**Hand-over note: visit to the trunking customer**

The customer makes steel-cased lighting busbar trunking for warehouses and workshops. They need a fused tap-off plug for it: three phases, neutral and earth, 16 A a phase at 400 V, feeding a row of lights or a small machine. Volume is 20,000 a year.

**Fixed by their side**
- Casing: 41 mm wide and 20 mm deep, including seam beads 1.2 mm thick that hang 1.5 mm under both edges.
- Outlet: 32.8 mm across, 51 mm along, with earthed long edges. Four conductors of 2.8 mm (N, L1, L2, L3) lie at 7 mm pitch, centres 11 mm below the casing's face, sheathed to 4.4 mm. Each is bared for 13 mm: N and L2 1.5 mm past the outlet's middle, L1 and L3 18.5 mm before it.
- Coding: two pockets 5.5 mm wide, 7 mm long and 6.5 mm deep, 20 mm apart, 38.5 mm past the outlet's middle.
- Fuses: 8.5 x 31.5 mm cartridges, 16 A gG, which their users stock.
- Cable: five cores of 1.5 to 2.5 mm², 8 to 13 mm outside.

**In use**
- Goes on and off live trunking from a ladder, with one hand, no tools and at most 100 N. One way round only.
- Earth makes at least 2.5 mm before the phases; neutral also makes before them.
- Nobody may open it while it is live.
- Stays on when the cable is pulled with 100 N in any direction.
- EN 61439-6, 500 V insulation, IP55, air up to 40 °C.
- At most 260 mm long, 82 mm wide, 55 mm above the casing's face and 35 mm below it.

**Cost and our shop**
Works cost should stay under 9 euros without fuses. We make small electrical fittings. Our moulds can have two slides at most, and assembly is by hand at benches.

## Design

**What the loads come to**

Five current paths run through the plug: three fused, neutral straight through, and earth never interrupted. For 500 V insulation I work to 5.5 mm clearance and 8 mm creepage between poles.

The hard mechanical case is a 100 N pull off the trunking at the cable end. The plug then tips about the far end of its contact head. With 227 mm from there to the cable wall and 142.5 mm to the locking points, the lock carries 100 × 227 / 142.5 = 159 N, or 80 N on each of two catches.

**Where the fuse box can go**

A box beside the casing would be short. But five terminals side by side, facing the cable, need 46 mm at 9.2 mm pitch, and 41 + 46 = 87 mm already exceeds the 82 mm limit before any wall is added. So the plug lies along the trunking: a head 41.6 mm wide and 100 mm long over the outlet, then a box 55 x 127 mm.

The fuses lie side by side at 13 mm pitch. End to end they would need two more seats of 33 mm, taking the plug from 234 to 300 mm. Putting the terminals on a second deck over the fuses would shorten the box. The stack is then 31 mm to the fuse tops, 2 of deck, 19.3 of terminals, 2.5 of cover and 0.5 of gap, which is just over 55 mm, and the fuses could not be reached. The terminals therefore sit beyond the fuses, at the cable end.

**A cover that opens only when dead**

Screws on the visible side would let someone open the box live, and an interlocked switch adds parts and bench time that the cost aim doesn't allow. Instead, four captive M3 screws enter from the side that faces the trunking. The casing covers them while the plug is on. They pull into brass inserts in the cover.

**Meeting conductors at 7 mm pitch**

Each contact is a pair of phosphor bronze jaws, 0.8 mm thick and 7.2 mm wide over both. They would collide on one line at 7 mm pitch, but the alternating bare places put neighbours in a row 14 mm apart. Each contact has its own polycarbonate shroud, which passes the next sheath by about 0.35 mm. I estimate 7 N a side on the conductor.

Earth touches 6.8 mm before the latched position, neutral 4.7 and the phases 3.1. Earth also lies nearest the tip, so it parts last when the box end is lifted first.

Two keys on a bar at the tip enter the coding pockets. Turned round, they land on the casing and hold the plug 5.5 mm short of latching, so the phases stay off.

**Holding 159 N, letting go under 100 N**

Plain snap legs that hold 159 N would also need 159 N to pull off. I split the work.

Two legs at the head, moulded with the base, have 40° barbs that stay sprung on the beads by 1.4 mm. At 23 mm wide, 2.3 mm thick on average and 31 mm long, each pushes 3 × 2,400 × (23 × 2.3³ / 12) × 1.4 / 31³ ≈ 8 N sideways. Without friction their ramps turn this into 2 × 8 / tan 40° = 19 N downward, against 11 N from the outlet gasket. To come off they open 3 mm, at 17 N each. With friction of 0.1 to 0.3 that takes 50 to 80 N of pull.

Two nylon catches on the box are the real lock. The hook faces are raked 22°, square to the line through the pin, so a pull doesn't turn them open. At the hook's throat, 80 N × 4.5 mm on a section of 12 x 3.6 mm gives 14 MPa in bending. Thumb and finger squeeze the pads with less than 10 N each, and the same hand pulls. Two ribs under the box straddle the casing with 0.3 mm a side and take side pulls.

**From contact to cable**

Links of 2.5 mm² silicone wire join the contacts to the fuse clips and to the neutral and earth bars. Formed copper bars would need a different die for each route; cut wire serves the cost aim better. The links are resistance-welded on the bench, away from the plastic.

Silvered bronze clips hold the fuses. Flat copper bars of 5 x 1 mm lead on to the terminals, at 3.2 A/mm², rising to 3.8 in the slanted part of the outer two. Those two are the same piece, one turned over.

Each terminal is a rising steel cage. Its M3 screw bears on the bar and draws the core up against the bar's underside, so the screw never cuts strands. The cage's floor is worked hard in bending, and a floor that gives lets the core work loose and overheat. At 0.5 N·m the screw pulls with about 0.5 / (0.2 × 0.003) = 830 N. The sides take a quarter of the moment, which leaves 0.75 × 830 × 6.3 / 4 = 980 N·mm on a section of 6.5 x 1 mm, or about 900 MPa. Soft strip yields below 300, and thicker strip won't fit, as the cage already takes 7.3 of the 7.6 mm between its walls. So the cages are C45 steel, hardened after bending to yield at about 1,200 MPa, and coated with zinc flake, as electroplating could make them brittle. A shield over the terminals holds the bars down, keeps the screws in and passes a driver.

**Keeping water out**

The silicone cover gasket is 2.2 mm high and closes to 1.7, a squeeze of 23%, at a hard stop between screw bosses. O-rings on the screw necks are squeezed 20%, and the foam round the outlet 33%. A stepped rubber grommet is cut to suit the cable, and a clamp behind it takes the pull.

**Shapes the tools allow**

At 20,000 a year, moulds and progressive dies pay. The housings are flame-retardant polycarbonate; a metal case would itself need earthing. The fuse carrier, contact retainer, end bar and clamp are glass-filled nylon.

Box, head, legs and catch lugs are one moulding. One slide cores the cable entry; the other forms the legs and pin holes. That uses up both slides, so the head stays open below and is closed by the contact carrier, welded on one flat ring. Contacts, clips, bars and terminals are pressed from strip. Fuses, screws, inserts, pins and O-rings are bought.

**Order on the bench**

1. Weld the links to contacts, earth spring, supply clips and link bars.
2. Load the contact carrier and screw its retainer on.
3. Fit the grommet, lead clips and bars through the throat into the box, weld the carrier on and snap the end bar in.
4. Screw in the fuse carrier; add the bars with their terminals, the clips and the shield.
5. Fit catches, springs and pins, then the head's label, gaskets, clamp, cover screws with their O-rings, and fuses.
6. Weld the window onto the cover, set its inserts, label it, close it and test.

**Against the brief**

- Size: met. 234 mm long, 73.4 wide over the catch pads, 49.8 above the casing over the window and 31 below when latched (31.5 pressed home). The limits are 260, 82, 55 and 35.
- Fuses: met, with 1.5 mm of end room.
- Cable and cores: to be tested over the whole range, with the terminals tightened to 0.5 N·m.
- One way round: met for the phases. Even with the box end pressed down they stay about 3.9 mm short of latching, and they touch only at 3.1.
- Earth 2.5 mm ahead: met, at 3.7 mm when pushed on square, with neutral leading by 1.6. With the box end down on the casing, a tilt of about 1.3°, the earth's lead falls by 37 × tan 1.3° = 0.8 to about 2.9 mm; neutral then still leads by about 1.2. Leaves 0.5 mm shorter would lead by only 2.4 there. The leaves' guards reach down with them and, at 3.8 mm wide, still pass the sheaths by 0.5.
- One hand, 100 N: to be tested. The legs need 50 to 80 N and contact friction adds about 22, so a square lift could take 102 N. But the hand pulls at the catches, 142.5 mm from the tip, and the legs and contacts are centred within 62 mm of it, so the plug tips off at 102 × 62 / 142.5 = 44 N at most. The friction is a guess, so the force must still be measured, on and off.
- On and off live trunking: not shown under load. The contacts are meant to move with the plug's load switched off. The customer must say whether that is assured; if not, they need a making and breaking test at 16 A.
- Not opened live: met, as the casing covers all four screws.
- Cable pull of 100 N: to be tested in each direction.
- EN 61439-6, IP55, clearances and creepage: to be tested, short circuit included. The distances must first be checked on the model against 5.5 and 8 mm.
- Heat at 40 °C: to be tested. About 10 W over 0.03 m² of surface, at 10 W/m²K, means a mean rise near 33 K, and more over the fuses. EN 61439-1 allows 40 K on plastic covers within reach, so the hot spot must be worked out, and the losses cut if it is hotter.
- Cost: not costed. Wire links, the shared outer bar, the one-piece base and the screw-side interlock serve it.

Some weak spots stay open. The legs stay under strain, so their hold will relax. Their 19 N can lose only 8 before the foam's 11 N lifts the head, so the loss over the years must be calculated, and the preload raised if it is greater. The cover gives a little, which I expect to drop the gasket's squeeze to 18 to 21%; the IP55 test must show whether that seals. Ten wire welds a plug take labour. The small window shows the end of one fuse only.

design.py (build123d, millimetres) builds the pieces and their assembly, and ends with product, the parts list, where each made piece names the folder of its shop programs. Its other words: bodies: what moves as one, the first standing still; joins: how the copies of a body hold; joints: a tree, each at 0 in the pose drawn; after: joints that move first; holds_by: the pair that keeps a setting, or hand, or load; stops: copies that meet at the end of a range; springs: their two ends; order: each copy with the way it comes from, and how far; show: about six seconds of the product at work; stands: false if it is held, hung or bolted down; mounted: what a wall, door or bench holds; comes_out: pulls right out; part_of: the larger machine; limbs: a latch, tab or flap that bends as part of its piece; yearly: how many are made in a year; spec: the ratings, loads, sizes and flows of such a product; aside: pushed off its place meanwhile; tools: tool points with their payload; harnesses: wires and cables with their ends, holds and runs, cut to length. Part 1 of 2:

FILE: design.py
"""Fused tap-off plug for lighting busbar trunking: 16 A, 400 V, 3L+N+PE, IP55.

The housings share one frame: z = 0 is the face toward the trunking, y = 0 the back of the fuse box.
"""
from functools import cache
from math import radians, tan

from build123d import *


# Fuse box
BOX_W, BOX_L, NOSE_R, BACK_R = 55, 127, 15, 5
SEAM, SEAM_GAP, TOP, CREASE_Y, SLOPE = 24, 0.4, 48, -77, 17
FLOOR, BASE_WALL, COVER_WALL = 3, 3.6, 2.5
BASE_DRAFT, COVER_DRAFT, END_DRAFT, DRAFT, SHUT_OFF = 1.5, 2.5, 4, 0.5, 3
GROOVE, GROOVE_H, TONGUE, TONGUE_H = (1, 2.6), 3, (1.2, 2.4), 1.3  # insets and depths; the tongue locates the cover before it meets the gasket
GASKET_W, GASKET_H, NIB = 1.15, 2.2, 1.8  # 30 Shore A, so that four screws squeeze it without bowing the cover; nibs wedge it in the groove
BACK_SCREW, NOSE_SCREW = (7.3, -15), (17.2, -110)  # the middle link passes between the back pair
COVER_SCREWS = [(side * x, y) for x, y in (BACK_SCREW, NOSE_SCREW) for side in (-1, 1)]  # they face the trunking, so the box opens only when dead
NECK_D, NECK_L, THREAD_L, WEB = 2.1, 8, 4, 2.3  # the screws' heads bear on a web in the base
RING_D, RING_CORD, RING_BORE = 2, 1, 3.7  # an O-ring on each screw's neck seals its bore and keeps the screw in it
SEAT_Z = SEAM - NECK_L
LABEL, LABEL_T, PANEL, RECESS = (24, 17), 0.2, (26, 6), 0.5
LABEL_Y, PANEL_Y = -37.5, -22
WINDOW_AT, WINDOW, WINDOW_HOLE, WINDOW_T = (-14.5, -61.5), (16, 20), (12, 16), 1.3
ENTRY_Z, ENTRY_D = 11.5, 15.4
CLAMP_Y, CLAMP_X, CLAMP_Z, CLAMP_T, SADDLE_Z, CLAMP_GAP = -116.5, 10, 17, 4, 7, 5.5  # drawn shut; it rises 5 for a cable of 13

# Head: one moulding with the box, closed from below by the contact carrier
HEAD_W, HEAD_L, HEAD_TOP, HEAD_WALL, HEAD_DRAFT = 41.6, 100, 33, 2, 1
HEAD_CREASE_Y, STEP_Y, TIP_TOP, TIP_R = 32, 72, 22.5, 6
HEAD_LABEL_Y, HEAD_PANEL_Y = 57.5, 87.5
LEG_Y, LEG_W, ROOT_Z, FOOT_Z = 60.5, 23, 12.5, -31.5
WELD_Z, PLATE_Z, PLATE_Y, BULKHEAD_Y, LINTEL_Z = 3.5, 1.5, -8, 88, 18.5  # the weld is one flat ring, from the box's sill to the bulkhead
RIDGE, RIDGE_W = 0.3, 0.4  # the energy directors of the ultrasonic welds, drawn unmelted
BAR, BAR_Y = (31, 6, 1.6), 95.5
KEY_X, KEY_W, KEY_T, KEY_Z, BARB = 10, 3.5, 4, -6, 0.8  # keys for two pockets whose floors pass 1.5 over the sheaths; turned round, they keep the contacts off the bars
KEY_Y, KEY_HOLE = BAR_Y - 0.5, (KEY_W + BARB + 0.3, KEY_T + 0.3)
PLAY = 0.2  # over what is only trapped, so that the screws close first

# Trunking, to no public standard: a steel casing 41 x 20 over the seam beads under its edges (1.2 thick, 1.5 proud), an outlet 32.8 x 51,
# and four conductors of 2.8 at 7 pitch, 4.4 over their sheaths, each bared for 13 at its own contact
CASING_H, BEAD_X, OVERTRAVEL, CONDUCTOR_Z = 20, 19.7, 0.5, -11.5  # the hooks snap in before the base meets the casing
HOOK_Z = -CASING_H - OVERTRAVEL
CREST, DETENT = (17.5, HOOK_Z - 0.6), 40
GUIDE, GUIDE_Y, GUIDE_H = (2.2, 80), -60, 5  # two ribs under the box straddle the casing, and keep a side pull off hooks and contacts
ROWS, CONTACT_Z, NEUTRAL_LEAD = (38, 58), 8, 1.5  # earth touches 6.8 before home, neutral 4.7 and the phases 3.1
CONTACTS = {"N": (-10.5, ROWS[1], CONTACT_Z - NEUTRAL_LEAD), "L1": (-3.5, ROWS[0], CONTACT_Z), "L2": (3.5, ROWS[1], CONTACT_Z), "L3": (10.5, ROWS[0], CONTACT_Z)}
SITES = [(x, y) for x, y, _ in CONTACTS.values()]
SHROUD, SHROUD_TIP, SHROUD_Z, POCKET = (9.1, 11.7), (8.7, 9.4), -17.2, (7, 7.7)  # they pass the next sheaths by 0.35
SLOT_Z, BRIDGE_W = CONDUCTOR_Z + 2.8, 2.1
EARTH_Y, EARTH_Z, GUARD_X, GUARD, GUARD_Z = 75, 14, 14.3, (3.8, 12), -9.9  # guards shut the earth leaves off from the conductors, and pass the sheaths by 0.5
RETAINER_Z, RETAINER_T, RETAINER_SCREWS = 12.2, 1.8, [(CONTACTS[net][0], sum(ROWS) / 2) for net in ("L1", "L3")]
WIRE_D, WIRE_GRIP, COMB_Y, EARTH_WIRE_X = 4, 3.7, 27, 6
OUTLET_Y, OUTLET, OUTLET_HOLE, OUTLET_T = 56.5, (40.6, 57, 3.5), (34.6, 51, 0.5), 3  # soft EPDM sponge, 20 kPa and 11 N when latched at 2 thick

# Side catches
CATCH_Y, CATCH_W, ARM_W, LUG_T, LUG_SPAN = -42.5, 21.4, 12, 3.7, 30
PIN_X, PIN_Z, PIN_D, PIN_L, LUG_TOP = 30.8, 7, 3, 28, 18
PIN_HOLE, PIN_Y, LUGS_Y = PIN_D + 0.25, CATCH_Y - 13.8, [CATCH_Y + side * (LUG_SPAN - LUG_T) / 2 for side in (-1, 1)]  # the pin turns freely; the front hole is blind
SPRING_Z, SPRING_D, SPRING_WIRE, SPRING_FREE = 14.5, 5, 0.5, 10.5
SEAT_X, PAD_X, HEEL_X, CATCH_OPEN = 26.2, 33.2, 27, 10
CATCH_TIP, RAKE = 18.2, 22  # the hook reaches round the bead
SPRING_L = PAD_X - SEAT_X

# Fuses (IEC 60269-2, 8.5 x 31.5) and terminals
FUSE_D, FUSE_L, CAP_L, FUSE_PITCH, FUSE_Y = 8.5, 31.5, 6.3, 13, -44
DECK_Z, DECK_T, DECK_W, FUSE_UP, FUSE_ROOM = 12, 2, 46.8, 13.8, 33
PHASES = {"L1": -FUSE_PITCH, "L2": 0, "L3": FUSE_PITCH}
CLIP_Y = (FUSE_L - CAP_L) / 2
BARRIERS, BARRIER_H = (-FUSE_PITCH / 2, FUSE_PITCH / 2), 23
TERMINAL_PITCH, TERMINAL_Y, OPENING = 9.2, -78, 3.5
TERMINALS = {net: n * TERMINAL_PITCH for n, net in enumerate(("N", *PHASES, "PE"), -2)}
WALLS, NOSE_Y = [n * TERMINAL_PITCH for n in (-1.5, -0.5, 0.5, 1.5)], TERMINAL_Y - 7
SHIELD_Z, SHIELD_T, TERMINAL_SCREW_L = 25, 1.8, 6  # the walls rise 5 over the screws' rims, which stay at one height: 11 from pole to pole
DRIVER_HOLE = 4.8  # passes the 4.5 shank of a No. 1 cross driver (ISO 8764), but no screw's head
STRIP_W, STRIP_T, STRIP_TIP, LINK_BAR_L, CRANK = 5, 1, 5.5, 9, (9.5, 15.5)  # copper bars, from the terminal's screw: 3.2 A/mm2
CLIP_Z, LOAD_CLIP = DECK_Z + STRIP_T, FUSE_Y - CLIP_Y - TERMINAL_Y
CRANKED_BAR, MIDDLE_BAR, LINK_BAR = (FUSE_PITCH - TERMINAL_PITCH, LOAD_CLIP), (0, LOAD_CLIP), (0, None)  # the crank, and the place of the clip's screw

# Bent strips, from the middle of the base outward: (flat, bend angle, inner radius)
CLIP_T, CLIP_W, CLIP_TAB = 0.8, 6, (5.8, 8)  # 3.4 A/mm2 in the supply's tab; the load's bar lies right under the jaws
CLIP_JAW = [(2.9, 98, 1.6), (8.1, -26, 1.6), (0.8, 36, FUSE_D / 2), (0.8, -48, 1.6), (1, 0, 0)]  # closes 0.35 a side under the cap: 9 N
CONTACT_T, CONTACT_W, CONTACT_TABS = 0.8, 7, (2.4, 11)  # the link is welded on the jaws' own back; the tabs only seat it
CONTACT_JAW = [(1.2, 98.5, 1.6), (13, -6.5, 1.6), (4.9, -30, 1.6), (1.4, 0, 0)]  # a land that closes 0.7 a side under the conductor: 7 N
EARTH_T, EARTH_W = 0.6, 8
EARTH_LEAF = [(14.9, 88, 1.2), (18, 32, 1.2), (2, 0, 0)]  # the outlet's two long edges bend the leaves by 0.75: 8 N each
CAGE_T, CAGE_W = 1, 6.5  # hardened after bending: the screw's 830 N puts 900 MPa in the floor
CAGE_SIDES = [(2.15, 90, 0.5), (4.75, 90, 0.5), (5, 0, 0)], [(2.15, 90, 0.5), (3.7, 90, 0.5), (4.45, 0, 0)]  # their ends lap, to take the thread
SMALL_L, SMALL_PILOT, SMALL_CLEAR, SMALL_BOSS = 8, 1.85, 2.4, 5.2  # for 2.2 tapping screws
UP = (Align.CENTER, Align.CENTER, Align.MIN)
DOWN = (Align.CENTER, Align.CENTER, Align.MAX)


def lean(height, angle):
    return height * tan(radians(angle))


def level(z):
    return Plane.XY.offset(z)


def drafted(sketch, plane, depth, draft=DRAFT, mode=Mode.ADD):
    """Extrudes a sketch from a plane, either way, narrowing by the draft."""
    solids = [Solid.extrude_taper(f, (0, 0, abs(depth)), draft) if draft else Solid.extrude(f, (0, 0, abs(depth))) for f in sketch.faces()]
    add([plane * (s if depth > 0 else s.mirror(Plane.XY)) for s in solids], mode=mode)


def posts(places, size, z0, z1, draft=DRAFT, mode=Mode.ADD):
    """Bosses (size: a diameter) or ribs (size: width, length) that narrow from z0 to z1."""
    with BuildSketch() as section:
        with Locations(*places):
            Rectangle(*size) if isinstance(size, tuple) else Circle(size / 2)
    drafted(section.sketch, level(z0), z1 - z0, draft, mode)


def holes(places, size, z0, z1, draft=0):
    posts(places, size, z0, z1, draft, Mode.SUBTRACT)


def ridge(size, y, z, way):
    """An energy director that runs round a rectangle."""
    width, length = size
    places = {(RIDGE_W, length + RIDGE_W): [(-width / 2, y), (width / 2, y)], (width + RIDGE_W, RIDGE_W): [(0, y - length / 2), (0, y + length / 2)]}
    for side, pair in places.items():
        posts(pair, side, z, z + way * RIDGE, 30)


def box_plan(inset):
    with BuildSketch() as plan:
        with Locations((0, -BOX_L / 2)):
            Rectangle(BOX_W - 2 * inset, BOX_L - 2 * inset)
        fillet(plan.vertices().group_by(Axis.Y)[0], NOSE_R - inset)
        fillet(plan.vertices().group_by(Axis.Y)[-1], BACK_R - inset)
    return plan.sketch


def head_plan(inset, start):
    with BuildSketch() as plan:
        with Locations((0, start)):
            Rectangle(HEAD_W - 2 * inset, HEAD_L - inset - start, align=(Align.CENTER, Align.MIN))
        fillet(plan.vertices().group_by(Axis.Y)[-1], TIP_R - inset)
    return plan.sketch


def rim(outer, inner, z0, z1, mode=Mode.ADD):
    """A band round the fuse box, between two insets."""
    with BuildSketch(level(z0)) as band:
        add(box_plan(outer))
        add(box_plan(inner), mode=Mode.SUBTRACT)
    extrude(band.sketch, amount=z1 - z0, mode=mode)


def round_roof(part, z0, radius):
    """Rounds the edges between the walls that rise from z0 and the roof."""
    roof = [e for f in part.faces() if f.bounding_box().min.Z > z0 + 1 for e in f.edges()]
    fillet([e for e in roof if roof.count(e) == 1], radius)


@cache
def tray(inset, floor, draft):
    with BuildPart() as p:
        drafted(box_plan(inset), level(SEAM), floor - SEAM, draft)
        fillet(p.edges().group_by(Axis.Z)[0], max(2.5 - inset, 0.8))
    return p.part


@cache
def cover_body(inset):
    top, crease, half = TOP - inset, CREASE_Y + lean(inset, SLOPE / 2), BOX_W / 2 - inset
    nose_top = top - lean(crease + BOX_L - inset, SLOPE)
    with BuildPart() as p:
        with BuildSketch(Plane.YZ) as side:
            Polygon((-inset, SEAM), (-inset - lean(top - SEAM, END_DRAFT), top), (crease, top),
                    (inset - BOX_L + lean(nose_top - SEAM, END_DRAFT), nose_top), (inset - BOX_L, SEAM), align=None)
            fillet(side.vertices().sort_by_distance((crease, top))[0], 10 - inset)
        extrude(amount=BOX_W, both=True)
        with BuildSketch(Plane.XZ.offset(-1)):
            with Locations((0, SEAM)):
                Trapezoid(2 * half, TOP - SEAM + 1, 90 - COVER_DRAFT, align=(Align.CENTER, Align.MIN))
        extrude(amount=BOX_L + 2, mode=Mode.INTERSECT)
        for end, radius in ((0, NOSE_R), (-1, BACK_R)):
            upright = p.edges().filter_by(lambda e: abs(e.tangent_at().Z) > 0.9)
            fillet(upright.group_by(Axis.Y)[end], radius - inset)
        round_roof(p, SEAM, 3.2 - inset)
    return p.part


@cache
def head_body(inset):
    """The head's form, drawn on into the fuse box."""
    top, step, crease, start = HEAD_TOP - inset, STEP_Y - inset, HEAD_CREASE_Y + lean(inset, SLOPE / 2), -15
    with BuildPart() as p:
        drafted(head_plan(inset, start + 1), level(WELD_Z), HEAD_TOP, HEAD_DRAFT)
        with BuildSketch(Plane.YZ) as side:
            Polygon((start, 0), (HEAD_L + 5, 0), (HEAD_L + 5, TIP_TOP - inset), (step + 0.5, TIP_TOP - inset),
                    (step, top), (crease, top), (start, top - lean(crease - start, SLOPE)), align=None)
            for corner, radius in (((crease, top), 10 - inset), ((step, top), 3.5 - inset), ((step + 0.5, TIP_TOP - inset), 1 + inset)):
                fillet(side.vertices().sort_by_distance(corner)[0], radius)
        extrude(amount=HEAD_W, both=True, mode=Mode.INTERSECT)
        round_roof(p, WELD_Z, 3 - inset)
    return p.part


def across(*corners, mode=Mode.ADD):
    """A prism through the whole width of the plug, from its corners (y, z)."""
    with BuildSketch(Plane.YZ) as side:
        Polygon(*corners, align=None)
    extrude(side.sketch, amount=BOX_W, both=True, mode=mode)


@cache
def head_room(inset):
    """The head's hollow, and the throat that leads the links under the box's unbroken rim."""
    front = -BASE_WALL - 0.2
    with BuildPart() as p:
        add(head_body(inset))
        across((front - lean(LINTEL_Z, SHUT_OFF), 0), (HEAD_L, 0), (HEAD_L, TOP), (1.5, TOP), (0.5, LINTEL_Z), (front, LINTEL_Z), mode=Mode.INTERSECT)
    return p.part


def plate_seat(mode):
    """The contact carrier's room under the box."""
    posts([(0, PLATE_Y / 2 + 1)], (HEAD_W + 0.3, 2.6 - PLATE_Y), 0, WELD_Z, 1, mode)


def leg_zone(mode):
    """All behind the legs' front ends, which lean back from the weld's level."""
    front, low, high = LEG_Y - LEG_W / 2, FOOT_Z - 4, ROOT_Z + 1
    across((front + lean(WELD_Z - low, 1), low), (2 * HEAD_L, low), (2 * HEAD_L, high), (front + lean(high - WELD_Z, 1), high), (front, WELD_Z), mode=mode)


def name_panel(y, z):
    with BuildSketch(level(z)) as panel:
        w, h = PANEL[0] / 2, PANEL[1] / 2
        Polygon((-w - 0.6, y - h), (w - 0.6, y - h), (w + 0.6, y + h), (-w + 0.6, y + h), align=None)
    extrude(panel.sketch, amount=-RECESS, mode=Mode.SUBTRACT)


def make_leg():
    """The right clip leg: a blade that stands off the wall from its root down, and turns back as a barb under the casing."""
    wall, toe, (x, z) = HEAD_W / 2, 27.5, CREST
    with BuildPart() as p:
        with BuildSketch(Plane.XZ.offset(LEG_W / 2 - LEG_Y)) as section:
            crotch, shoulder, flare = (21.6, ROOT_Z - 2.4), (24, ROOT_Z), (toe - 0.9, FOOT_Z + 3.8)
            Polygon((wall - 1.2, ROOT_Z), (wall - 1.2, crotch[1]), crotch, (24, FOOT_Z + 7), (22.4, FOOT_Z + 7), (x + 3, z + lean(3, DETENT)), CREST,
                    (x, z - 0.9), (toe - 3.5, FOOT_Z), (toe, FOOT_Z), (toe, FOOT_Z + 2), flare, shoulder, align=None)
            for corner, radius in ((crotch, 0.6), (shoulder, 2), (flare, 4), ((toe, FOOT_Z), 1)):
                fillet(section.vertices().sort_by_distance(corner)[0], radius)
        drafted(section.sketch_local, Plane.XZ.offset(LEG_W / 2 - LEG_Y), -LEG_W)
        leg_zone(Mode.INTERSECT)
    return p.part


def make_head():
    with BuildPart() as p:
        add(head_body(0))
        split(bisect_by=Plane.XZ.offset(BASE_WALL / 2), keep=Keep.BOTTOM)
        with BuildPart():  # pad on the box's back, drafted like the head
            across((-BASE_WALL / 2, WELD_Z), (lean(SEAM - WELD_Z, SHUT_OFF), WELD_Z), (0, SEAM), (-BASE_WALL / 2, SEAM))
            posts([(0, 0)], (BOX_W - 2 * BACK_R - 0.4, 10), SEAM, WELD_Z, SHUT_OFF, Mode.INTERSECT)
        leg = make_leg()
        add([leg, leg.mirror(Plane.YZ)])
        holes([(0, HEAD_LABEL_Y)], (LABEL[0] + 1, LABEL[1] + 1), HEAD_TOP, HEAD_TOP - RECESS)
        name_panel(HEAD_PANEL_Y, TIP_TOP)
        holes([(x * (KEY_X + BARB / 2), KEY_Y) for x in (-1, 1)], KEY_HOLE, TIP_TOP, TIP_TOP - HEAD_WALL - 1)
    return p.part


def make_base():
    with BuildPart() as p:
        add(tray(0, 0, BASE_DRAFT))
        seats = [(x * (SEAT_X + 2 - lean(SPRING_Z, DRAFT)), CATCH_Y) for x in (-1, 1)]  # for the springs
        holes(seats, (4, SPRING_D + 0.6), 0, SPRING_Z + SPRING_D / 2 + 0.2, DRAFT)
        add([make_lugs(), make_head()])
        add(make_guides())
        add(tray(BASE_WALL, FLOOR, DRAFT), mode=Mode.SUBTRACT)
        rim(*GROOVE, SEAM - GROOVE_H, SEAM, Mode.SUBTRACT)
        posts([(0, PLATE_Y + 1.4)], (BOX_W - 2 * BASE_WALL + 1, 8.6), FLOOR, WELD_Z + 2.3)  # sill over the contact carrier's end
        add(head_room(HEAD_WALL), mode=Mode.SUBTRACT)
        plate_seat(Mode.SUBTRACT)
        with BuildPart():
            posts([(0, BULKHEAD_Y)], (HEAD_W, 1.9), TIP_TOP, WELD_Z)  # shuts off the tip
            posts([(x * (CREST[0] + 1.6), LEG_Y) for x in (-1, 1)], (4, LEG_W + 2), HEAD_TOP, WELD_Z)  # pads behind the legs, as far in as the barbs
            add(head_body(HEAD_WALL / 2), mode=Mode.INTERSECT)
        posts(COVER_SCREWS, 10.2, FLOOR, SEAT_Z + WEB)
        posts(COVER_SCREWS, 8.4, SEAT_Z + WEB, SEAM)
        holes(COVER_SCREWS, 7.2, 0, SEAT_Z, DRAFT)
        holes(COVER_SCREWS, 3.2, SEAT_Z, SEAM)
        holes(COVER_SCREWS, RING_BORE, SEAT_Z + WEB, SEAM)
        seat = DECK_Z - DECK_T
        posts([(0, FUSE_Y - 19), (0, FUSE_Y + 19)], (36, 1.8), FLOOR, seat)
        posts([(x, FUSE_Y) for x in BARRIERS], SMALL_BOSS, FLOOR, seat)
        holes([(x, FUSE_Y) for x in BARRIERS], SMALL_PILOT, seat, FLOOR, DRAFT)
        posts([(0, NOSE_Y - 3.6)], (DECK_W - 3, 1.8), FLOOR, DECK_Z - OPENING)  # keeps a core from going under its terminal
        clamp = [(-CLAMP_X, CLAMP_Y), (CLAMP_X, CLAMP_Y)]
        posts([(0, CLAMP_Y)], (2 * CLAMP_X, 2.2), FLOOR, SADDLE_Z)  # saddle for the cable
        posts(clamp, 6.5, FLOOR, CLAMP_Z)
        holes(clamp, 2.5, CLAMP_Z, FLOOR + 1, DRAFT)
        with Locations(Plane.XZ.offset(BOX_L - BASE_WALL / 2) * Pos(0, ENTRY_Z)):
            Cylinder(ENTRY_D / 2, 2 * BASE_WALL, mode=Mode.SUBTRACT)
    return p.part


def make_guides():
    with BuildPart() as p:
        posts([((HEAD_W + GUIDE[0]) / 2, GUIDE_Y)], GUIDE, 0, -GUIDE_H)
        chamfer(p.edges().group_by(Axis.Z)[0].sort_by(Axis.X)[0], 1.2)  # lead-in
        mirror(about=Plane.YZ)
    return p.part


def lug_columns(z0, mode=Mode.ADD):
    """The drafted room of the four lugs, from the seam down to z0."""
    thick = LUG_T + 2 * lean(SEAM - PIN_Z, COVER_DRAFT)
    posts([(x * PIN_X, y) for x in (-1, 1) for y in LUGS_Y], (12, thick), SEAM, z0, COVER_DRAFT, mode)


def make_lugs():
    wall, reach = BOX_W / 2, 3.4
    with BuildPart() as p:
        with BuildSketch(Plane.XZ) as lug:
            Polygon((wall - 2, PIN_Z - reach), (PIN_X + reach, PIN_Z - reach), (PIN_X + reach, PIN_Z + 3), (wall + 0.4, LUG_TOP), (wall, SEAM), (wall - 2, SEAM), align=None)
            fillet(lug.vertices().group_by(Axis.X)[-1], 3)
            mirror(about=Plane.YZ)
        extrude(amount=BOX_L)
        lug_columns(0, Mode.INTERSECT)
        with Locations(*[Plane.XZ.offset(-PIN_Y) * Pos(x, PIN_Z) for x in (-PIN_X, PIN_X)]):
            Cylinder(PIN_HOLE / 2, LUG_SPAN, align=DOWN, mode=Mode.SUBTRACT)
    return p.part


def make_cover():
    with BuildPart() as p:
        add(cover_body(0))
        add(cover_body(COVER_WALL), mode=Mode.SUBTRACT)
        rim(-1, BASE_WALL, SEAM, SEAM + SEAM_GAP, Mode.SUBTRACT)
        rim(*TONGUE, SEAM - TONGUE_H, SEAM + SEAM_GAP)
        chamfer(p.edges().group_by(Axis.Z)[0], 0.2)
        with BuildPart(mode=Mode.PRIVATE) as bosses:  # their ends are the gasket's hard stop
            posts(COVER_SCREWS, 8.4, TOP, SEAM)
            posts([(0, BACK_SCREW[1])], (BOX_W, 1.5), TOP, SEAM + 2)  # rib that carries the back screws' pull to the walls
            holes(COVER_SCREWS, 4.02, SEAM, TOP, DRAFT)
            add(cover_body(COVER_WALL / 2), mode=Mode.INTERSECT)
        add(bosses.part)
        holes([(0, LABEL_Y)], (LABEL[0] + 1, LABEL[1] + 1), TOP, TOP - RECESS)
        name_panel(PANEL_Y, TOP)
        with BuildSketch(level(TOP)):
            with Locations(WINDOW_AT):
                RectangleRounded(*WINDOW_HOLE, 1.5)
        extrude(amount=-COVER_WALL - 0.5, mode=Mode.SUBTRACT)
    return p.part


def make_end_bar():
    """With the middle of its keys at y = 0."""
    edge, back, middle, under = KEY_X + KEY_W / 2, KEY_X - KEY_W / 2, BAR_Y - KEY_Y, PLATE_Z - PLAY
    with BuildPart() as p:
        with BuildSketch(mode=Mode.PRIVATE) as keys:  # pointed both ways, with barbs under the contact carrier
            Polygon((edge, TIP_TOP + 0.5), (back, TIP_TOP + 0.5), (back, KEY_Z + 2), (back + 0.8, KEY_Z), (edge - 0.8, KEY_Z), (edge, KEY_Z + 2),
                    (edge, under - 4), (edge + BARB, under - 0.9), (edge + BARB, under), (edge, under), align=None)
            mirror(about=Plane.YZ)
        drafted(keys.sketch, Plane.XZ, KEY_T / 2)
        across((-0.6, KEY_Z), (-KEY_T / 2 - 0.7, KEY_Z + 3), (-KEY_T, KEY_Z - 1), (-0.6, KEY_Z - 1), mode=Mode.SUBTRACT)
        mirror(about=Plane.XZ)
        with Locations((0, middle, TIP_TOP)):
            Box(*BAR, align=UP)
        with Locations((0, middle - BAR[1] / 2, TIP_TOP + BAR[2])):  # notch in the bar's face
            Box(6, 4, 0.5, align=DOWN, mode=Mode.SUBTRACT)
    return p.part


def make_side_catch():
    """About its pin. The hook's face is raked square to the pin, so that a pull doesn't open it."""
    pad, heel, tip, throat = PAD_X - PIN_X, HEEL_X - PIN_X, CATCH_TIP - PIN_X, -8.5
    tip_z, throat_z = (HOOK_Z - PIN_Z + lean(BEAD_X - PIN_X - x, RAKE) for x in (tip, throat))
    with BuildPart() as p:
        with BuildSketch(mode=Mode.PRIVATE) as rocker:
            Polygon((0, 1), (2.8, -1.5), (5.9, 5), (5.9, 6.8), (5, 7.3), (4.7, 13), (1.6, 13), (1.6, 11.5), (pad, 10.7), (pad, 4.5), align=None)
            fillet(rocker.vertices().group_by(Axis.Y)[-1], 0.7)
            Circle(3.2)
        drafted(rocker.sketch, Plane.XZ, CATCH_W / 2)
        with BuildSketch(mode=Mode.PRIVATE) as arm:  # arm, with the heel that stops it on the base
            Polygon((-2, 0), (heel, -3), (heel, -4), (-4.5, -9), (throat, throat_z), (tip, tip_z),
                    (tip, tip_z - 1), (-7.5, tip_z - 8), (-6, tip_z - 8), (-1.5, -9), (1, -2), align=None)
        drafted(arm.sketch, Plane.XZ, ARM_W / 2)
        mirror(about=Plane.XZ)
        with Locations(Plane.YZ.offset(pad + 0.5) * Pos(0, SPRING_Z - PIN_Z)):  # peg that guides the spring and ends the stroke
            Cylinder(1.6, SPRING_L - 1, align=DOWN)
        with Locations(Plane.XZ):  # the middle of the hub takes the pin's knurl
            Cylinder(PIN_D / 2 - 0.02, CATCH_W, mode=Mode.SUBTRACT)
        with Locations(Plane.XZ.offset(CATCH_W / 4), Plane.ZX.offset(CATCH_W / 4)):
            Cone(PIN_D / 2 + 0.05, PIN_D / 2 + 0.15, CATCH_W / 4, align=UP, mode=Mode.SUBTRACT)
    return p.part


def make_window():
    with BuildPart() as p:
        with BuildSketch():
            RectangleRounded(*WINDOW, 3)
        extrude(amount=WINDOW_T, taper=5)
        fillet(p.edges().group_by(Axis.Z)[-1], 0.6)
        with BuildSketch():  # spigot that sets it for welding
            RectangleRounded(WINDOW_HOLE[0] - 0.4, WINDOW_HOLE[1] - 0.4, 1.3)
        extrude(amount=-0.8)
        ridge([side + 1.2 for side in WINDOW_HOLE], 0, 0, -1)
        with BuildSketch(level(WINDOW_T)):  # sunk pane
            RectangleRounded(WINDOW[0] - 3, WINDOW[1] - 3, 1.5)
        extrude(amount=-0.3, mode=Mode.SUBTRACT)
        with BuildSketch(level(WINDOW_T - 0.3)):  # two rings
            with Locations((0, -4.5), (0, 4.5)):
                Circle(2.6)
                Circle(1.9, mode=Mode.SUBTRACT)
        extrude(amount=0.2)
    return p.part


def make_label():
    with BuildPart() as p:
        with BuildSketch():
            RectangleRounded(*LABEL, 0.5)
        extrude(amount=LABEL_T)
    return p.part


def make_grommet():
    """Along z, outward from the nose wall. Its steps are cut off to suit cables of 8 to 13."""
    neck, wall = ENTRY_D / 2 + 0.2, BASE_WALL - 0.3
    with BuildPart() as p:
        with BuildSketch(Plane.XZ):
            Polygon((0, 7), (4.7, 7), (4.8, 4.5), (6.2, 4.5), (6.3, 2), (8.6, 2), (8.6, 0), (neck, 0), (neck, -wall), (8.5, -wall), (7.7, -wall - 1.8),
                    (6.6, -wall - 1.8), (6.5, 0.8), (4.8, 0.8), (4.7, 3.3), (3.6, 3.3), (3.5, 6), (0, 6), align=None)
        revolve(axis=Axis.Z)
    return p.part


def make_cover_gasket():  # drawn unsqueezed, like the other seals
    middle = sum(GROOVE) / 2
    with BuildPart() as p:
        rim(middle - GASKET_W / 2, middle + GASKET_W / 2, 0, GASKET_H)
        fillet(p.edges().group_by(Axis.Z)[0] + p.edges().group_by(Axis.Z)[-1], 0.55)
        with Locations((0, -BOX_L / 2, GASKET_H / 2)):
            with GridLocations(BOX_W - 2 * middle, 24, 2, 5), Locations(Plane.YZ):
                Cylinder(0.5, NIB)
            with GridLocations(20, BOX_L - 2 * middle, 2, 2), Locations(Plane.XZ):
                Cylinder(0.5, NIB)
    return p.part


def make_outlet_gasket():
    with BuildPart() as p:
        with BuildSketch():
            RectangleRounded(*OUTLET)
            RectangleRounded(*OUTLET_HOLE, mode=Mode.SUBTRACT)
        extrude(amount=OUTLET_T)
    return p.part


def carrier_pockets():
    """The rooms of the contacts and of the earth leaves."""
    step = PLATE_Z + 0.7
    with BuildPart() as p:
        posts(SITES, (POCKET[0] + 0.6, POCKET[1] + 0.1), CONTACT_Z, step)
        posts(SITES, POCKET, step, SHROUD_Z)
        holes(SITES, (BRIDGE_W, SHROUD[1]), SLOT_Z, SLOT_Z + 3, 3)  # bridges that brace the shrouds, and hold the jaws centred and 0.2 open
        posts([(x * (GUARD_X + 0.8), EARTH_Y) for x in (-1, 1)], (3.8, EARTH_W + 1.5), WELD_Z, GUARD_Z + 1, 2.5)  # their outer edges preload the leaves
    return p.part


def conductor_slots():
    holes(SITES, (4.4, SHROUD[1] + 2), SHROUD_Z, SLOT_Z, 4)


def make_contact_carrier():
    """The head's floor, with the shrouds below and the contacts' seats above."""
    taper, lip = SHROUD_Z + 3, HEAD_W / 2 - HEAD_WALL - 0.75
    with BuildPart() as p:
        drafted(head_plan(0.25, PLATE_Y), level(WELD_Z), -WELD_Z, BASE_DRAFT)
        drafted(head_plan(2, PLATE_Y + 1.75), level(0), PLATE_Z, mode=Mode.SUBTRACT)  # leaves a skirt, which stops on the casing
        holes([(0, OUTLET_Y)], (BOX_W, OUTLET[1] + 0.4), 0, PLATE_Z)  # seat of the outlet gasket
        ridge((HEAD_W - HEAD_WALL - 0.2, BULKHEAD_Y - PLATE_Y - 1.6), (BULKHEAD_Y + PLATE_Y + 1.6) / 2, WELD_Z, 1)
        posts([(-lip, 21), (lip, 21)], (1.2, 50.8), WELD_Z, WELD_Z + 1.5)  # lips that set it in the head
        posts([(0, BULKHEAD_Y - 1.6)], (2 * lip + 1.2, 1.2), WELD_Z, WELD_Z + 1.5)
        holes([(x * (KEY_X - BARB / 2), KEY_Y) for x in (-1, 1)], KEY_HOLE, PLATE_Z, WELD_Z)
        for x, y, z in CONTACTS.values():
            posts([(x, y)], (SHROUD[0] + 0.9, SHROUD[1]), WELD_Z, z - CONTACT_T)
            sections = ((PLATE_Z, SHROUD), (taper, [side - 2 * lean(PLATE_Z - taper, DRAFT) for side in SHROUD]), (SHROUD_Z, SHROUD_TIP))
            for height, size in sections:
                with BuildSketch(level(height)):
                    with Locations((x, y)):
                        Rectangle(*size)
            loft(ruled=True)
        posts([(-GUARD_X, EARTH_Y), (GUARD_X, EARTH_Y)], GUARD, PLATE_Z, GUARD_Z, SHUT_OFF)
        posts([(0, EARTH_Y)], (25.6, 1.4), WELD_Z, EARTH_Z - EARTH_T)  # bears the earth spring's back
        for places, top in (([(0, EARTH_Y)], EARTH_Z - EARTH_T), (RETAINER_SCREWS, RETAINER_Z)):
            posts(places, SMALL_BOSS, WELD_Z, top)
            holes(places, SMALL_PILOT, top, WELD_Z, DRAFT / 2)
        posts([(0, COMB_Y)], (30, 1.8), WELD_Z, RETAINER_Z)  # comb that grips the links
        holes([(x, COMB_Y) for x, _ in SITES], (WIRE_GRIP, 3), RETAINER_Z, RETAINER_Z - WIRE_D, DRAFT)
        add(carrier_pockets(), mode=Mode.SUBTRACT)
        conductor_slots()
    return p.part


def make_contact_retainer():
    """Holds the contacts down, and shuts each link in a channel of its own; the earth link lies in a fork on top."""
    front, back, top = COMB_Y - 1, ROWS[1] + 6, RETAINER_Z + RETAINER_T
    with BuildPart() as p:
        with BuildSketch(level(RETAINER_Z)):
            with Locations((0, (front + back) / 2)):
                RectangleRounded(31, back - front, 1)
        extrude(amount=RETAINER_T)
        posts([(x, (front + back) / 2 + 1) for x in range(-14, 15, 7)], (1.2, back - front - 3), RETAINER_Z, CONTACT_Z + PLAY)
        for x, y, z in CONTACTS.values():
            posts([(x, y + 3.6)], (6.4, 1.4), RETAINER_Z, z + PLAY)
        posts([(EARTH_WIRE_X + side * (WIRE_GRIP + 1.4) / 2, COMB_Y + 3) for side in (-1, 1)], (1.4, 6), top, top + WIRE_D + 0.5)
        holes(RETAINER_SCREWS, SMALL_CLEAR, RETAINER_Z, top)
    return p.part


def make_fuse_carrier():
    """About the middle of the fuses, with the deck at z = 0."""
    row, nose, stop = TERMINAL_Y - FUSE_Y, NOSE_Y - FUSE_Y, FUSE_ROOM / 2 + 0.65
    front, back, shield, foot = row + CAGE_W / 2 + 0.25, CLIP_Y + CLIP_TAB[1] + 0.5, SHIELD_Z - DECK_Z, FLOOR - DECK_Z
    channel, bend = FUSE_PITCH + 6, row + 8
    clips, noses = [(x, y) for x in PHASES.values() for y in (-CLIP_Y, CLIP_Y)], [(x, nose) for x in WALLS]
    with BuildPart() as p:
        posts([(0, (front + back) / 2)], (DECK_W, back - front), 0, -DECK_T)
        posts([(x, CLIP_Y + 2.5) for x in PHASES.values()], (CLIP_TAB[0], CLIP_TAB[1] + 3), 0, STRIP_T, 0)  # the supply clips stand as high as those on the bars
        posts([(x, (back + 6) / 2) for x in BARRIERS], (1.4, back - 6), 0, BARRIER_H)  # barriers between the phases
        posts([(x, -(stop + 6) / 2) for x in BARRIERS], (1.4, stop - 6), 0, BARRIER_H)
        posts([(x, y) for x in BARRIERS for y in (-stop, stop)], (6.6, 1.3), 0, BARRIER_H)  # end stops of the fuses
        posts([(x * (channel - 1.15), y) for x in (-1, 1) for y in (-stop, stop)], (3.3, 1.3), 0, shield)
        posts([(x, 0) for x in PHASES.values()], (1.4, 10), 0, STRIP_T + FUSE_UP - FUSE_D / 2 - 0.2)  # saddles, so that no fuse is pushed past its seat
        posts([(-channel, 0), (channel, 0)], (1, 2 * stop), 0, 5)  # channels for neutral and earth
        with BuildSketch(mode=Mode.PRIVATE) as slants:  # walls that part the outer phases' bars from neutral and earth
            Polygon((channel + 0.5, -stop), (channel - 1.1, -stop), (WALLS[3] - 0.8, bend), (WALLS[3] + 0.8, bend), align=None)
            mirror(about=Plane.YZ)
        drafted(slants.sketch, level(0), shield)
        for xs, end in ((WALLS[1:3], -stop), (WALLS[::3], bend + 0.3)):
            posts([(x, (nose + end) / 2) for x in xs], (1.6, end - nose), 0, shield)
        for height in (shield, foot):  # pockets of the terminals, with round noses that lead the cores in
            posts([(x, (nose + front) / 2 + 0.5) for x in WALLS], (1.6, front - nose + 1), 0, height)
            posts([(x * (DECK_W / 2 - 0.6), row - 1.2) for x in (-1, 1)], (1.2, 13), 0, height)
            posts(noses, 4.6, 0, height)
        posts([(0, front + 0.7)], (DECK_W, 1.4), 0, foot)
        posts([(x + side * 3.1, row - 4.6) for x in TERMINALS.values() for side in (-1, 1)], (2.2, 2.2), 0, foot)  # ledges under the bars' tips
        posts([(x * (WALLS[3] + 2.1), row + LINK_BAR_L + 0.8) for x in (-1, 1)], (2.8, 1.2), 0, STRIP_T, 0)  # stops behind the link bars
        holes(noses, SMALL_PILOT, shield, 0, DRAFT)
        holes(noses, SMALL_CLEAR, foot, 0, DRAFT)
        posts(clips, SMALL_BOSS, -DECK_T, -SMALL_L)
        holes(clips, SMALL_PILOT, STRIP_T, -SMALL_L)
        holes([(x, 0) for x in BARRIERS], SMALL_CLEAR, 0, -DECK_T)
    return p.part


def make_terminal_shield():
    """Its aprons hold the bars down, and its ribs keep the terminals' screws captive."""
    apron, ways = CAGE_W / 2 + 0.9, TERMINALS.values()
    with BuildPart() as p:
        with BuildSketch():
            with Locations((0, -2.2)):
                RectangleRounded(DECK_W, 15.6, 1.5)
        extrude(amount=SHIELD_T)
        posts([(x, y) for x in ways for y in (-apron, apron)], (7, 1.3), 0, CLIP_Z + PLAY - SHIELD_Z)
        posts([(x + side * (DRIVER_HOLE / 2 + 0.6), 0) for x in ways for side in (-1, 1)], (1.1, 2 * apron), 0, CLIP_Z + TERMINAL_SCREW_L + 1.9 - SHIELD_Z)
        holes([(x, 0) for x in ways], DRIVER_HOLE, 0, SHIELD_T)
        holes([(x, NOSE_Y - TERMINAL_Y) for x in WALLS[::3]], SMALL_CLEAR, 0, SHIELD_T)
    return p.part


def make_cable_clamp():
    with BuildPart() as p:
        with BuildSketch():
            SlotCenterToCenter(2 * CLAMP_X, 7)
        extrude(amount=CLAMP_T, taper=1)
        posts([(0, 0)], (12, 2.8), 0, SADDLE_Z + CLAMP_GAP - CLAMP_Z, 8)  # tooth that bites the sheath
        holes([(0, 0)], (11, 2.4), CLAMP_T, 2, 2)
        holes([(-CLAMP_X, 0), (CLAMP_X, 0)], 3.2, 0, CLAMP_T)
    return p.part


def bar_outline(crank, clip):
    """A terminal's bar, about the terminal's screw."""
    line = [(0, -STRIP_TIP), *([(0, CRANK[0]), (crank, CRANK[1])] if crank else []), (crank, clip + CLIP_W / 2 if clip else LINK_BAR_L)]
    return [(x + STRIP_W / 2, y) for x, y in line] + [(x - STRIP_W / 2, y) for x, y in reversed(line)]


def make_bar(crank, clip):
    with BuildPart() as p:
        with BuildSketch():
            Polygon(*bar_outline(crank, clip), align=None)
            if clip:
                with Locations((crank, clip)):
                    Circle(SMALL_CLEAR / 2, mode=Mode.SUBTRACT)
        extrude(amount=STRIP_T)
    return p.part


def make_cranked_bar():
    return make_bar(*CRANKED_BAR)


def make_middle_bar():
    return make_bar(*MIDDLE_BAR)


def make_link_bar():
    return make_bar(*LINK_BAR)


def bent_strip(steps, thickness, width):
    """A strip that starts along x on z = 0 and bends up."""
    with BuildPart() as p:
        with BuildSketch(Plane.XZ):
            with BuildLine():
                point, heading = Vector(0, thickness / 2), 0
                for flat, angle, radius in steps:
                    line = PolarLine(point, flat, heading)
                    if angle:
                        point, heading = JernArc(line @ 1, line % 1, radius + thickness / 2, angle) @ 1, heading + angle
            trace(line_width=thickness)
        extrude(amount=width / 2, both=True)
    return p.part


def make_terminal():
    """A rising cage for 1.5 to 2.5 mm2, drawn open: its screw bears on the bar, and draws the core up against the bar's underside."""
    with BuildPart() as p:
        add([bent_strip(CAGE_SIDES[0], CAGE_T, CAGE_W), bent_strip(CAGE_SIDES[1], CAGE_T, CAGE_W).mirror(Plane.YZ)])
        holes([(0, 0)], 3, CAGE_T + OPENING, 10)  # M3
    return p.part


def make_fuse_clip():
    with BuildPart() as p:
        add(bent_strip(CLIP_JAW, CLIP_T, CLIP_W))
        mirror(about=Plane.YZ)
        Box(*CLIP_TAB, CLIP_T, align=(Align.CENTER, Align.MIN, Align.MIN))
        holes([(0, 0)], SMALL_CLEAR, 0, CLIP_T)
    return p.part


def make_busbar_contact():
    with BuildPart() as p:
        add(bent_strip(CONTACT_JAW, CONTACT_T, CONTACT_W))
        mirror(about=Plane.YZ)
        Box(*CONTACT_TABS, CONTACT_T, align=UP)
    return p.part


def make_earth_spring():  # its two leaves press against each other through the casing, so no play of the plug unloads both
    with BuildPart() as p:
        add(bent_strip(EARTH_LEAF, EARTH_T, EARTH_W))
        mirror(about=Plane.YZ)
        holes([(0, 0)], SMALL_CLEAR, 0, EARTH_T)
    return p.part


def make_catch_spring():
    with BuildPart() as p:
        Cylinder(SPRING_D / 2, SPRING_L, align=UP)
        Cylinder(SPRING_D / 2 - SPRING_WIRE, SPRING_L, align=UP, mode=Mode.SUBTRACT)
    return p.part


def make_fuse():
    with BuildPart() as p:
        Cylinder(FUSE_D / 2 - 0.25, FUSE_L)
        with Locations((0, 0, -CLIP_Y), (0, 0, CLIP_Y)):
            Cylinder(FUSE_D / 2, CAP_L)
    return p.part


def make_pan_screw(d, length, head_d, head_h, tip_d, tip_l):
    with BuildPart() as p:
        with BuildSketch(Plane.XZ):
            Polygon((0, -length), (tip_d / 2, -length), (d / 2, tip_l - length), (d / 2, 0), (head_d / 2, 0), (head_d / 2, head_h / 2), (head_d / 3, head_h), (0, head_h), align=None)
        revolve(axis=Axis.Z)
        for size in ((d, d / 4), (d / 4, d)):
            holes([(0, 0)], size, head_h, head_h / 3)
    return p.part


def make_cover_screw():
    tip = -NECK_L - THREAD_L
    with BuildPart() as p:
        add(make_pan_screw(3, -tip, 5.6, 2.4, 2.3, 0.35))
        Cylinder(3.25, 0.7, align=UP)
        Cylinder(2, NECK_L, align=DOWN, mode=Mode.SUBTRACT)
        Cylinder(NECK_D / 2, NECK_L, align=DOWN)
    return p.part


def make_insert():
    with BuildPart() as p:
        Cylinder(2, 5.7, align=DOWN)
        Cylinder(1.5, 5.7, align=DOWN, mode=Mode.SUBTRACT)
    return p.part


def make_ring():
    with BuildPart() as p:
        Torus((RING_D + RING_CORD) / 2, RING_CORD / 2)
    return p.part


def make_catch_pin():  # its middle is knurled to 3.15 and beds in the catch; drawn plain
    with BuildPart() as p:
        Cylinder(PIN_D / 2, PIN_L, align=UP)
        chamfer(p.edges().filter_by(GeomType.CIRCLE), 0.3)
    return p.part


def at(x, y, z):
    """A point of the housings' frame, with the plug standing on its legs."""
    return [x, y, z - FOOT_Z]


def place(x=0, y=0, z=0, turn=(0, 0, 0)):
    return Location(at(x, y, z), turn)

if __name__ == "__main__":
    label, catch, spring, pin = make_label(), make_side_catch(), make_catch_spring(), make_catch_pin()
    contact, clip, fuse, terminal = make_busbar_contact(), make_fuse_clip(), make_fuse(), make_terminal()
    cranked_bar, link_bar = make_cranked_bar(), make_link_bar()
    small_screw, clamp_screw = make_pan_screw(2.2, SMALL_L, 4.2, 1.8, 0.4, 1.8), make_pan_screw(2.9, 16, 5.5, 2.4, 0.6, 2.3)
    terminal_screw, cover_screw, insert, ring = make_pan_screw(3, TERMINAL_SCREW_L, 5.6, 2.4, 2.3, 0.35), make_cover_screw(), make_insert(), make_ring()
    FLIP = (180, 0, 0)
    assembly = Compound(children=[
        place() * make_base(),  # Base-1
        place() * make_cover(),  # Cover-1
        place(0, KEY_Y) * make_end_bar(),  # End bar-1
        place(*WINDOW_AT, TOP) * make_window(),  # Window-1
        place(0, LABEL_Y, TOP - RECESS) * label,  # Label-1
        place(0, HEAD_LABEL_Y, HEAD_TOP - RECESS) * label,  # Label-2
        place(0, lean(SEAM - ENTRY_Z, BASE_DRAFT) - BOX_L, ENTRY_Z, (90, 0, 0)) * make_grommet(),  # Grommet-1
        *[place(s * PIN_X, CATCH_Y, PIN_Z, (0, 0, 90 - 90 * s)) * catch for s in (1, -1)],  # Side catch
        *[place(s * PIN_X, PIN_Y + 0.3, PIN_Z, (-90, 0, 0)) * pin for s in (1, -1)],  # Catch pin
        *[place(s * SEAT_X, CATCH_Y, SPRING_Z, (0, 90 * s, 0)) * spring for s in (1, -1)],  # Catch spring
        place(z=SEAM - GROOVE_H) * make_cover_gasket(),  # Cover gasket-1
        place(0, OUTLET_Y, PLATE_Z - OUTLET_T) * make_outlet_gasket(),  # Outlet gasket-1
        place() * make_contact_carrier(),  # Contact carrier-1
        *[place(*site, FLIP) * contact for site in CONTACTS.values()],  # Busbar contact
        place() * make_contact_retainer(),  # Contact retainer-1
        place(0, EARTH_Y, EARTH_Z, FLIP) * make_earth_spring(),  # Earth spring-1
        place(0, FUSE_Y, DECK_Z) * make_fuse_carrier(),  # Fuse carrier-1
        *[place(x, FUSE_Y + s * CLIP_Y, CLIP_Z, (0, 0, 90 - 90 * s)) * clip for s in (1, -1) for x in PHASES.values()],  # Fuse clip
        *[place(x, FUSE_Y, CLIP_Z + FUSE_UP, (90, 0, 0)) * fuse for x in PHASES.values()],  # Fuse
        place(TERMINALS["L1"], TERMINAL_Y, CLIP_Z, (0, 180, 0)) * cranked_bar,  # Cranked bar-1
        place(TERMINALS["L2"], TERMINAL_Y, DECK_Z) * make_middle_bar(),  # Middle bar-1
        place(TERMINALS["L3"], TERMINAL_Y, DECK_Z) * cranked_bar,  # Cranked bar-2
        *[place(TERMINALS[net], TERMINAL_Y, DECK_Z) * link_bar for net in ("N", "PE")],  # Link bar
        *[place(x, TERMINAL_Y, DECK_Z - OPENING - CAGE_T) * terminal for x in TERMINALS.values()],  # Terminal
        *[place(x, TERMINAL_Y, CLIP_Z + TERMINAL_SCREW_L) * terminal_screw for x in TERMINALS.values()],  # Terminal screw
        place(0, TERMINAL_Y, SHIELD_Z) * make_terminal_shield(),  # Terminal shield-1
        place(0, CLAMP_Y, CLAMP_Z) * make_cable_clamp(),  # Cable clamp-1
        *[place(x, CLAMP_Y, CLAMP_Z + CLAMP_T) * clamp_screw for x in (-CLAMP_X, CLAMP_X)],  # Clamp screw
        *[place(x, FUSE_Y + s * CLIP_Y, CLIP_Z + CLIP_T) * small_screw for s in (1, -1) for x in PHASES.values()],  # Tapping screw
        *[place(x, FUSE_Y, DECK_Z) * small_screw for x in BARRIERS],  # Tapping screw
        *[place(x, NOSE_Y, SHIELD_Z + SHIELD_T) * small_screw for x in WALLS[::3]],  # Tapping screw
        place(0, EARTH_Y, EARTH_Z) * small_screw,  # Tapping screw-11
        *[place(x, y, RETAINER_Z + RETAINER_T) * small_screw for x, y in RETAINER_SCREWS],  # Tapping screw
        *[place(x, y, SEAT_Z + WEB + RING_CORD / 2) * ring for x, y in COVER_SCREWS],  # O-ring
        *[place(x, y, SEAM, FLIP) * insert for x, y in COVER_SCREWS],  # Insert
        *[place(x, y, SEAT_Z, FLIP) * cover_screw for x, y in COVER_SCREWS],  # Cover screw
    ])


def made(name, material, finish, **more):
    return {name: {"folder": name.lower().replace(" ", "_"), "material": material, "finish": finish, **more}}


def copies(name, first, last):
    return [f"{name}-{n}" for n in range(first, last + 1)]


def put(names, way=(0, 0, 1), travel=40):
    return {"put": names, "from": way, "travel": travel}


def link(net, colour, lengths, via):
    """A 2.5 mm2 wire, resistance-welded on the bench to its contact and to its clip or bar, which is led through the throat on it."""
    (tail, start), (grip, hold), (land, end, slant) = TAILS[net], GRIPS[net], LANDS[net]
    return {"name": f"Link {net}", "after": tail,
            "ends": {"head": {"on": tail, "by": "weld", "at": at(*start), "out": [0, -1, 0]},
                     "box": {"on": land, "by": "weld", "at": at(*end), "out": [slant, 1, 0], "after": land}},
            "holds": {"comb": {"by": grip, "at": at(*hold), "along": [0, -1, 0], "after": "Contact retainer-1"}},
            "runs": [{"via": ["head", lengths[0], "comb", lengths[1], *[at(*point) for point in via], "box"], "dressed": True}],
            "wires": [[net, "head.1", "box.1", f"2.5 mm2 silicone {colour}", 0 if net == "PE" else 16]]}


TAILS = {net: (f"Busbar contact-{n}", (x, y - 1, z + 1.4)) for n, (net, (x, y, z)) in enumerate(CONTACTS.items(), 1)}
TAILS["PE"] = ("Earth spring-1", (EARTH_WIRE_X, EARTH_Y - 2, EARTH_Z + 1.4))
GRIPS = {net: ("Contact carrier-1", (x, COMB_Y, RETAINER_Z - WIRE_D / 2)) for net, (x, _, _) in CONTACTS.items()}
GRIPS["PE"] = ("Contact retainer-1", (EARTH_WIRE_X, COMB_Y + 3, RETAINER_Z + RETAINER_T + WIRE_D / 2))
LANDS = {net: (f"Fuse clip-{n}", (x, FUSE_Y + CLIP_Y + CLIP_TAB[1] - 1, CLIP_Z + CLIP_T + 1.4), 0) for n, (net, x) in enumerate(PHASES.items(), 1)}
LANDS |= {net: (f"Link bar-{n}", (TERMINALS[net] + 1.8 * s, TERMINAL_Y + LINK_BAR_L - 1, CLIP_Z + 1.4), 0.15 * s) for n, net, s in ((1, "N", -1), (2, "PE", 1))}
LINKS = [("N", "blue", (29, 98), [(-14.5, 2, 11), (-19, -13, 13), (-21.6, -27, 14.3), (-21.6, -60, 14.3)]),
         ("L1", "brown", (9, 53), [(-9.5, 2, 12), (-14.6, -14, 14)]),
         ("L2", "black", (29, 51), [(0, 0, 12), (0, -15, 14.8)]),
         ("L3", "grey", (9, 51), [(12, 2, 10.5), (14.6, -15, 14)]),
         ("PE", "green-yellow", (42, 102), [(14, 0, 15.8), (19, -13, 15.5), (21.6, -27, 14.5), (21.6, -60, 14.3)])]
WAYS = ["Link bar-1", "Cranked bar-1", "Middle bar-1", "Cranked bar-2", "Link bar-2"]
SIDES = (("right", 1, 1), ("left", -1, 2))
UNSCREWED, COVER_OFF, LEG_OPEN = THREAD_L + 0.5, 60, 7
GREY = "#666a72 plastic"
product = {
    "name": "Fused tap-off plug for busbar trunking, 16 A 3L+N+PE",
    "yearly": 20000,
    "pieces": {
        **made("Base", "PC V0", GREY),
        **made("Cover", "PC V0", GREY),
        **made("Side catch", "PA6 V0", GREY),
        **made("End bar", "PA6-GF30 V0", "black plastic"),
        **made("Window", "PC V0", "#8a6a1c clear plastic"),
        **made("Label", "polyester film", "white plastic"),
        **made("Grommet", "rubber EPDM", "black rubber"),
        **made("Cover gasket", "silicone", "black rubber"),
        **made("Outlet gasket", "foam", "black rubber"),
        **made("Contact carrier", "PC V0", GREY),
        **made("Contact retainer", "PA6-GF30 V0", "black plastic"),
        **made("Fuse carrier", "PA6-GF30 V0", "black plastic"),
        **made("Terminal shield", "PC V0", GREY),
        **made("Cable clamp", "PA6-GF30 V0", "black plastic"),
        **made("Busbar contact", "phosphor bronze", "silver", flexible=True),
        **made("Earth spring", "phosphor bronze", "tin", flexible=True),
        **made("Fuse clip", "phosphor bronze", "silver", flexible=True),
        **made("Cranked bar", "copper ETP", "silver"),
        **made("Middle bar", "copper ETP", "silver"),
        **made("Link bar", "copper ETP", "tin"),
        **made("Terminal", "steel C45", "zinc steel", threads=[{"male": False, "d": 3, "pitch": 0.5, "from": [0, 0, 7.75], "to": [0, 0, 5.7]}]),
        **made("Catch spring", "stainless steel 304", "stainless steel"),
        "Fuse": {"bought": "cartridge fuse 8.5x31.5 gG 16 A 400 V", "material": "ceramic", "finish": "white ceramic", "grams": 4.5},
        "Catch pin": {"bought": f"knurled pin 3x{PIN_L}", "material": "steel", "finish": "zinc steel"},
        "Terminal screw": {"bought": f"ISO7045 M3x{TERMINAL_SCREW_L}", "finish": "zinc steel"},
        "Clamp screw": {"bought": "TAPPING 2.9x16"},
        "Tapping screw": {"bought": "TAPPING 2.2x8"},
        "O-ring": {"bought": "ORING 2x1", "material": "rubber EPDM"},
        "Insert": {"bought": "INSERT M3x5.7"},
        "Cover screw": {"bought": "captive flange-head screw M3 x 12, waisted", "material": "steel", "finish": "zinc steel",
                        "threads": [{"male": True, "d": 3, "pitch": 0.5, "from": [0, 0, -NECK_L], "to": [0, 0, -NECK_L - THREAD_L]}]},
    },
    "bodies": {
        "frame": ["Base-1"],
        **{f"{side} catch": [f"Side catch-{n}", f"Catch pin-{n}"] for side, _, n in SIDES},
        "cover": ["Cover-1", "Window-1", "Label-1", *copies("Insert", 1, 4)],
        **{f"screw {n}": [f"Cover screw-{n}"] for n in (1, 2, 3, 4)},
    },
    "joins": [
        ["Contact carrier-1", "Base-1", "weld"], ["Window-1", "Cover-1", "weld"],  # ultrasonic
        ["End bar-1", "Contact carrier-1", "snap"], ["Grommet-1", "Base-1", "snap"], ["Cover gasket-1", "Base-1", "press"],
        ["Label-1", "Cover-1", "glue"], ["Label-2", "Base-1", "glue"], ["Outlet gasket-1", "Contact carrier-1", "glue"],  # self-adhesive
        *[[f"Catch pin-{n}", f"Side catch-{n}", "press"] for n in (1, 2)],
        *[[insert, "Cover-1", "press"] for insert in copies("Insert", 1, 4)],  # set hot; the plastic flows into a knurl that isn't drawn
        *[[WAYS[n], f"Fuse clip-{n + 3}", "weld"] for n in (1, 2, 3)],  # ultrasonic, through the clip's tab
        *[[f"Fuse clip-{n + row}", f"Fuse-{n}", "clamp"] for n in (1, 2, 3) for row in (0, 3)],
    ],
    "joints": [
        *[{"name": f"{side} catch", "type": "hinge", "on": "frame", "moves": f"{side} catch",
           "at": at(s * PIN_X, CATCH_Y, PIN_Z), "axis": [0, -s, 0], "range": [0, CATCH_OPEN]} for side, s, _ in SIDES],
        *[{"name": f"screw {n}", "type": "screw", "on": "cover", "moves": f"screw {n}", "at": at(x, y, SEAM), "axis": [0, 0, -1],
           "pitch": 0.5, "range": [0, 720 * UNSCREWED], "comes_out": True} for n, (x, y) in enumerate(COVER_SCREWS, 1)],
        {"name": "cover", "type": "slide", "on": "frame", "moves": "cover", "at": at(0, -BOX_L / 2, SEAM), "axis": [0, 0, 1], "range": [0, COVER_OFF], "comes_out": True,
         "after": {f"screw {n}": 720 * UNSCREWED for n in (1, 2, 3, 4)}, "holds_by": ["Cover screw-1", "Insert-1"]},  # all four screws hold it
    ],
    "stops": [{"joint": f"{side} catch", "at": angle, "between": [f"Side catch-{n}", "Base-1"]} for side, _, n in SIDES for angle in (0, CATCH_OPEN)],
    "springs": [{"copy": f"Catch spring-{n}", "from": ["frame", at(s * SEAT_X, CATCH_Y, SPRING_Z)], "to": [f"{side} catch", at(s * PAD_X, CATCH_Y, SPRING_Z)]} for side, s, n in SIDES],
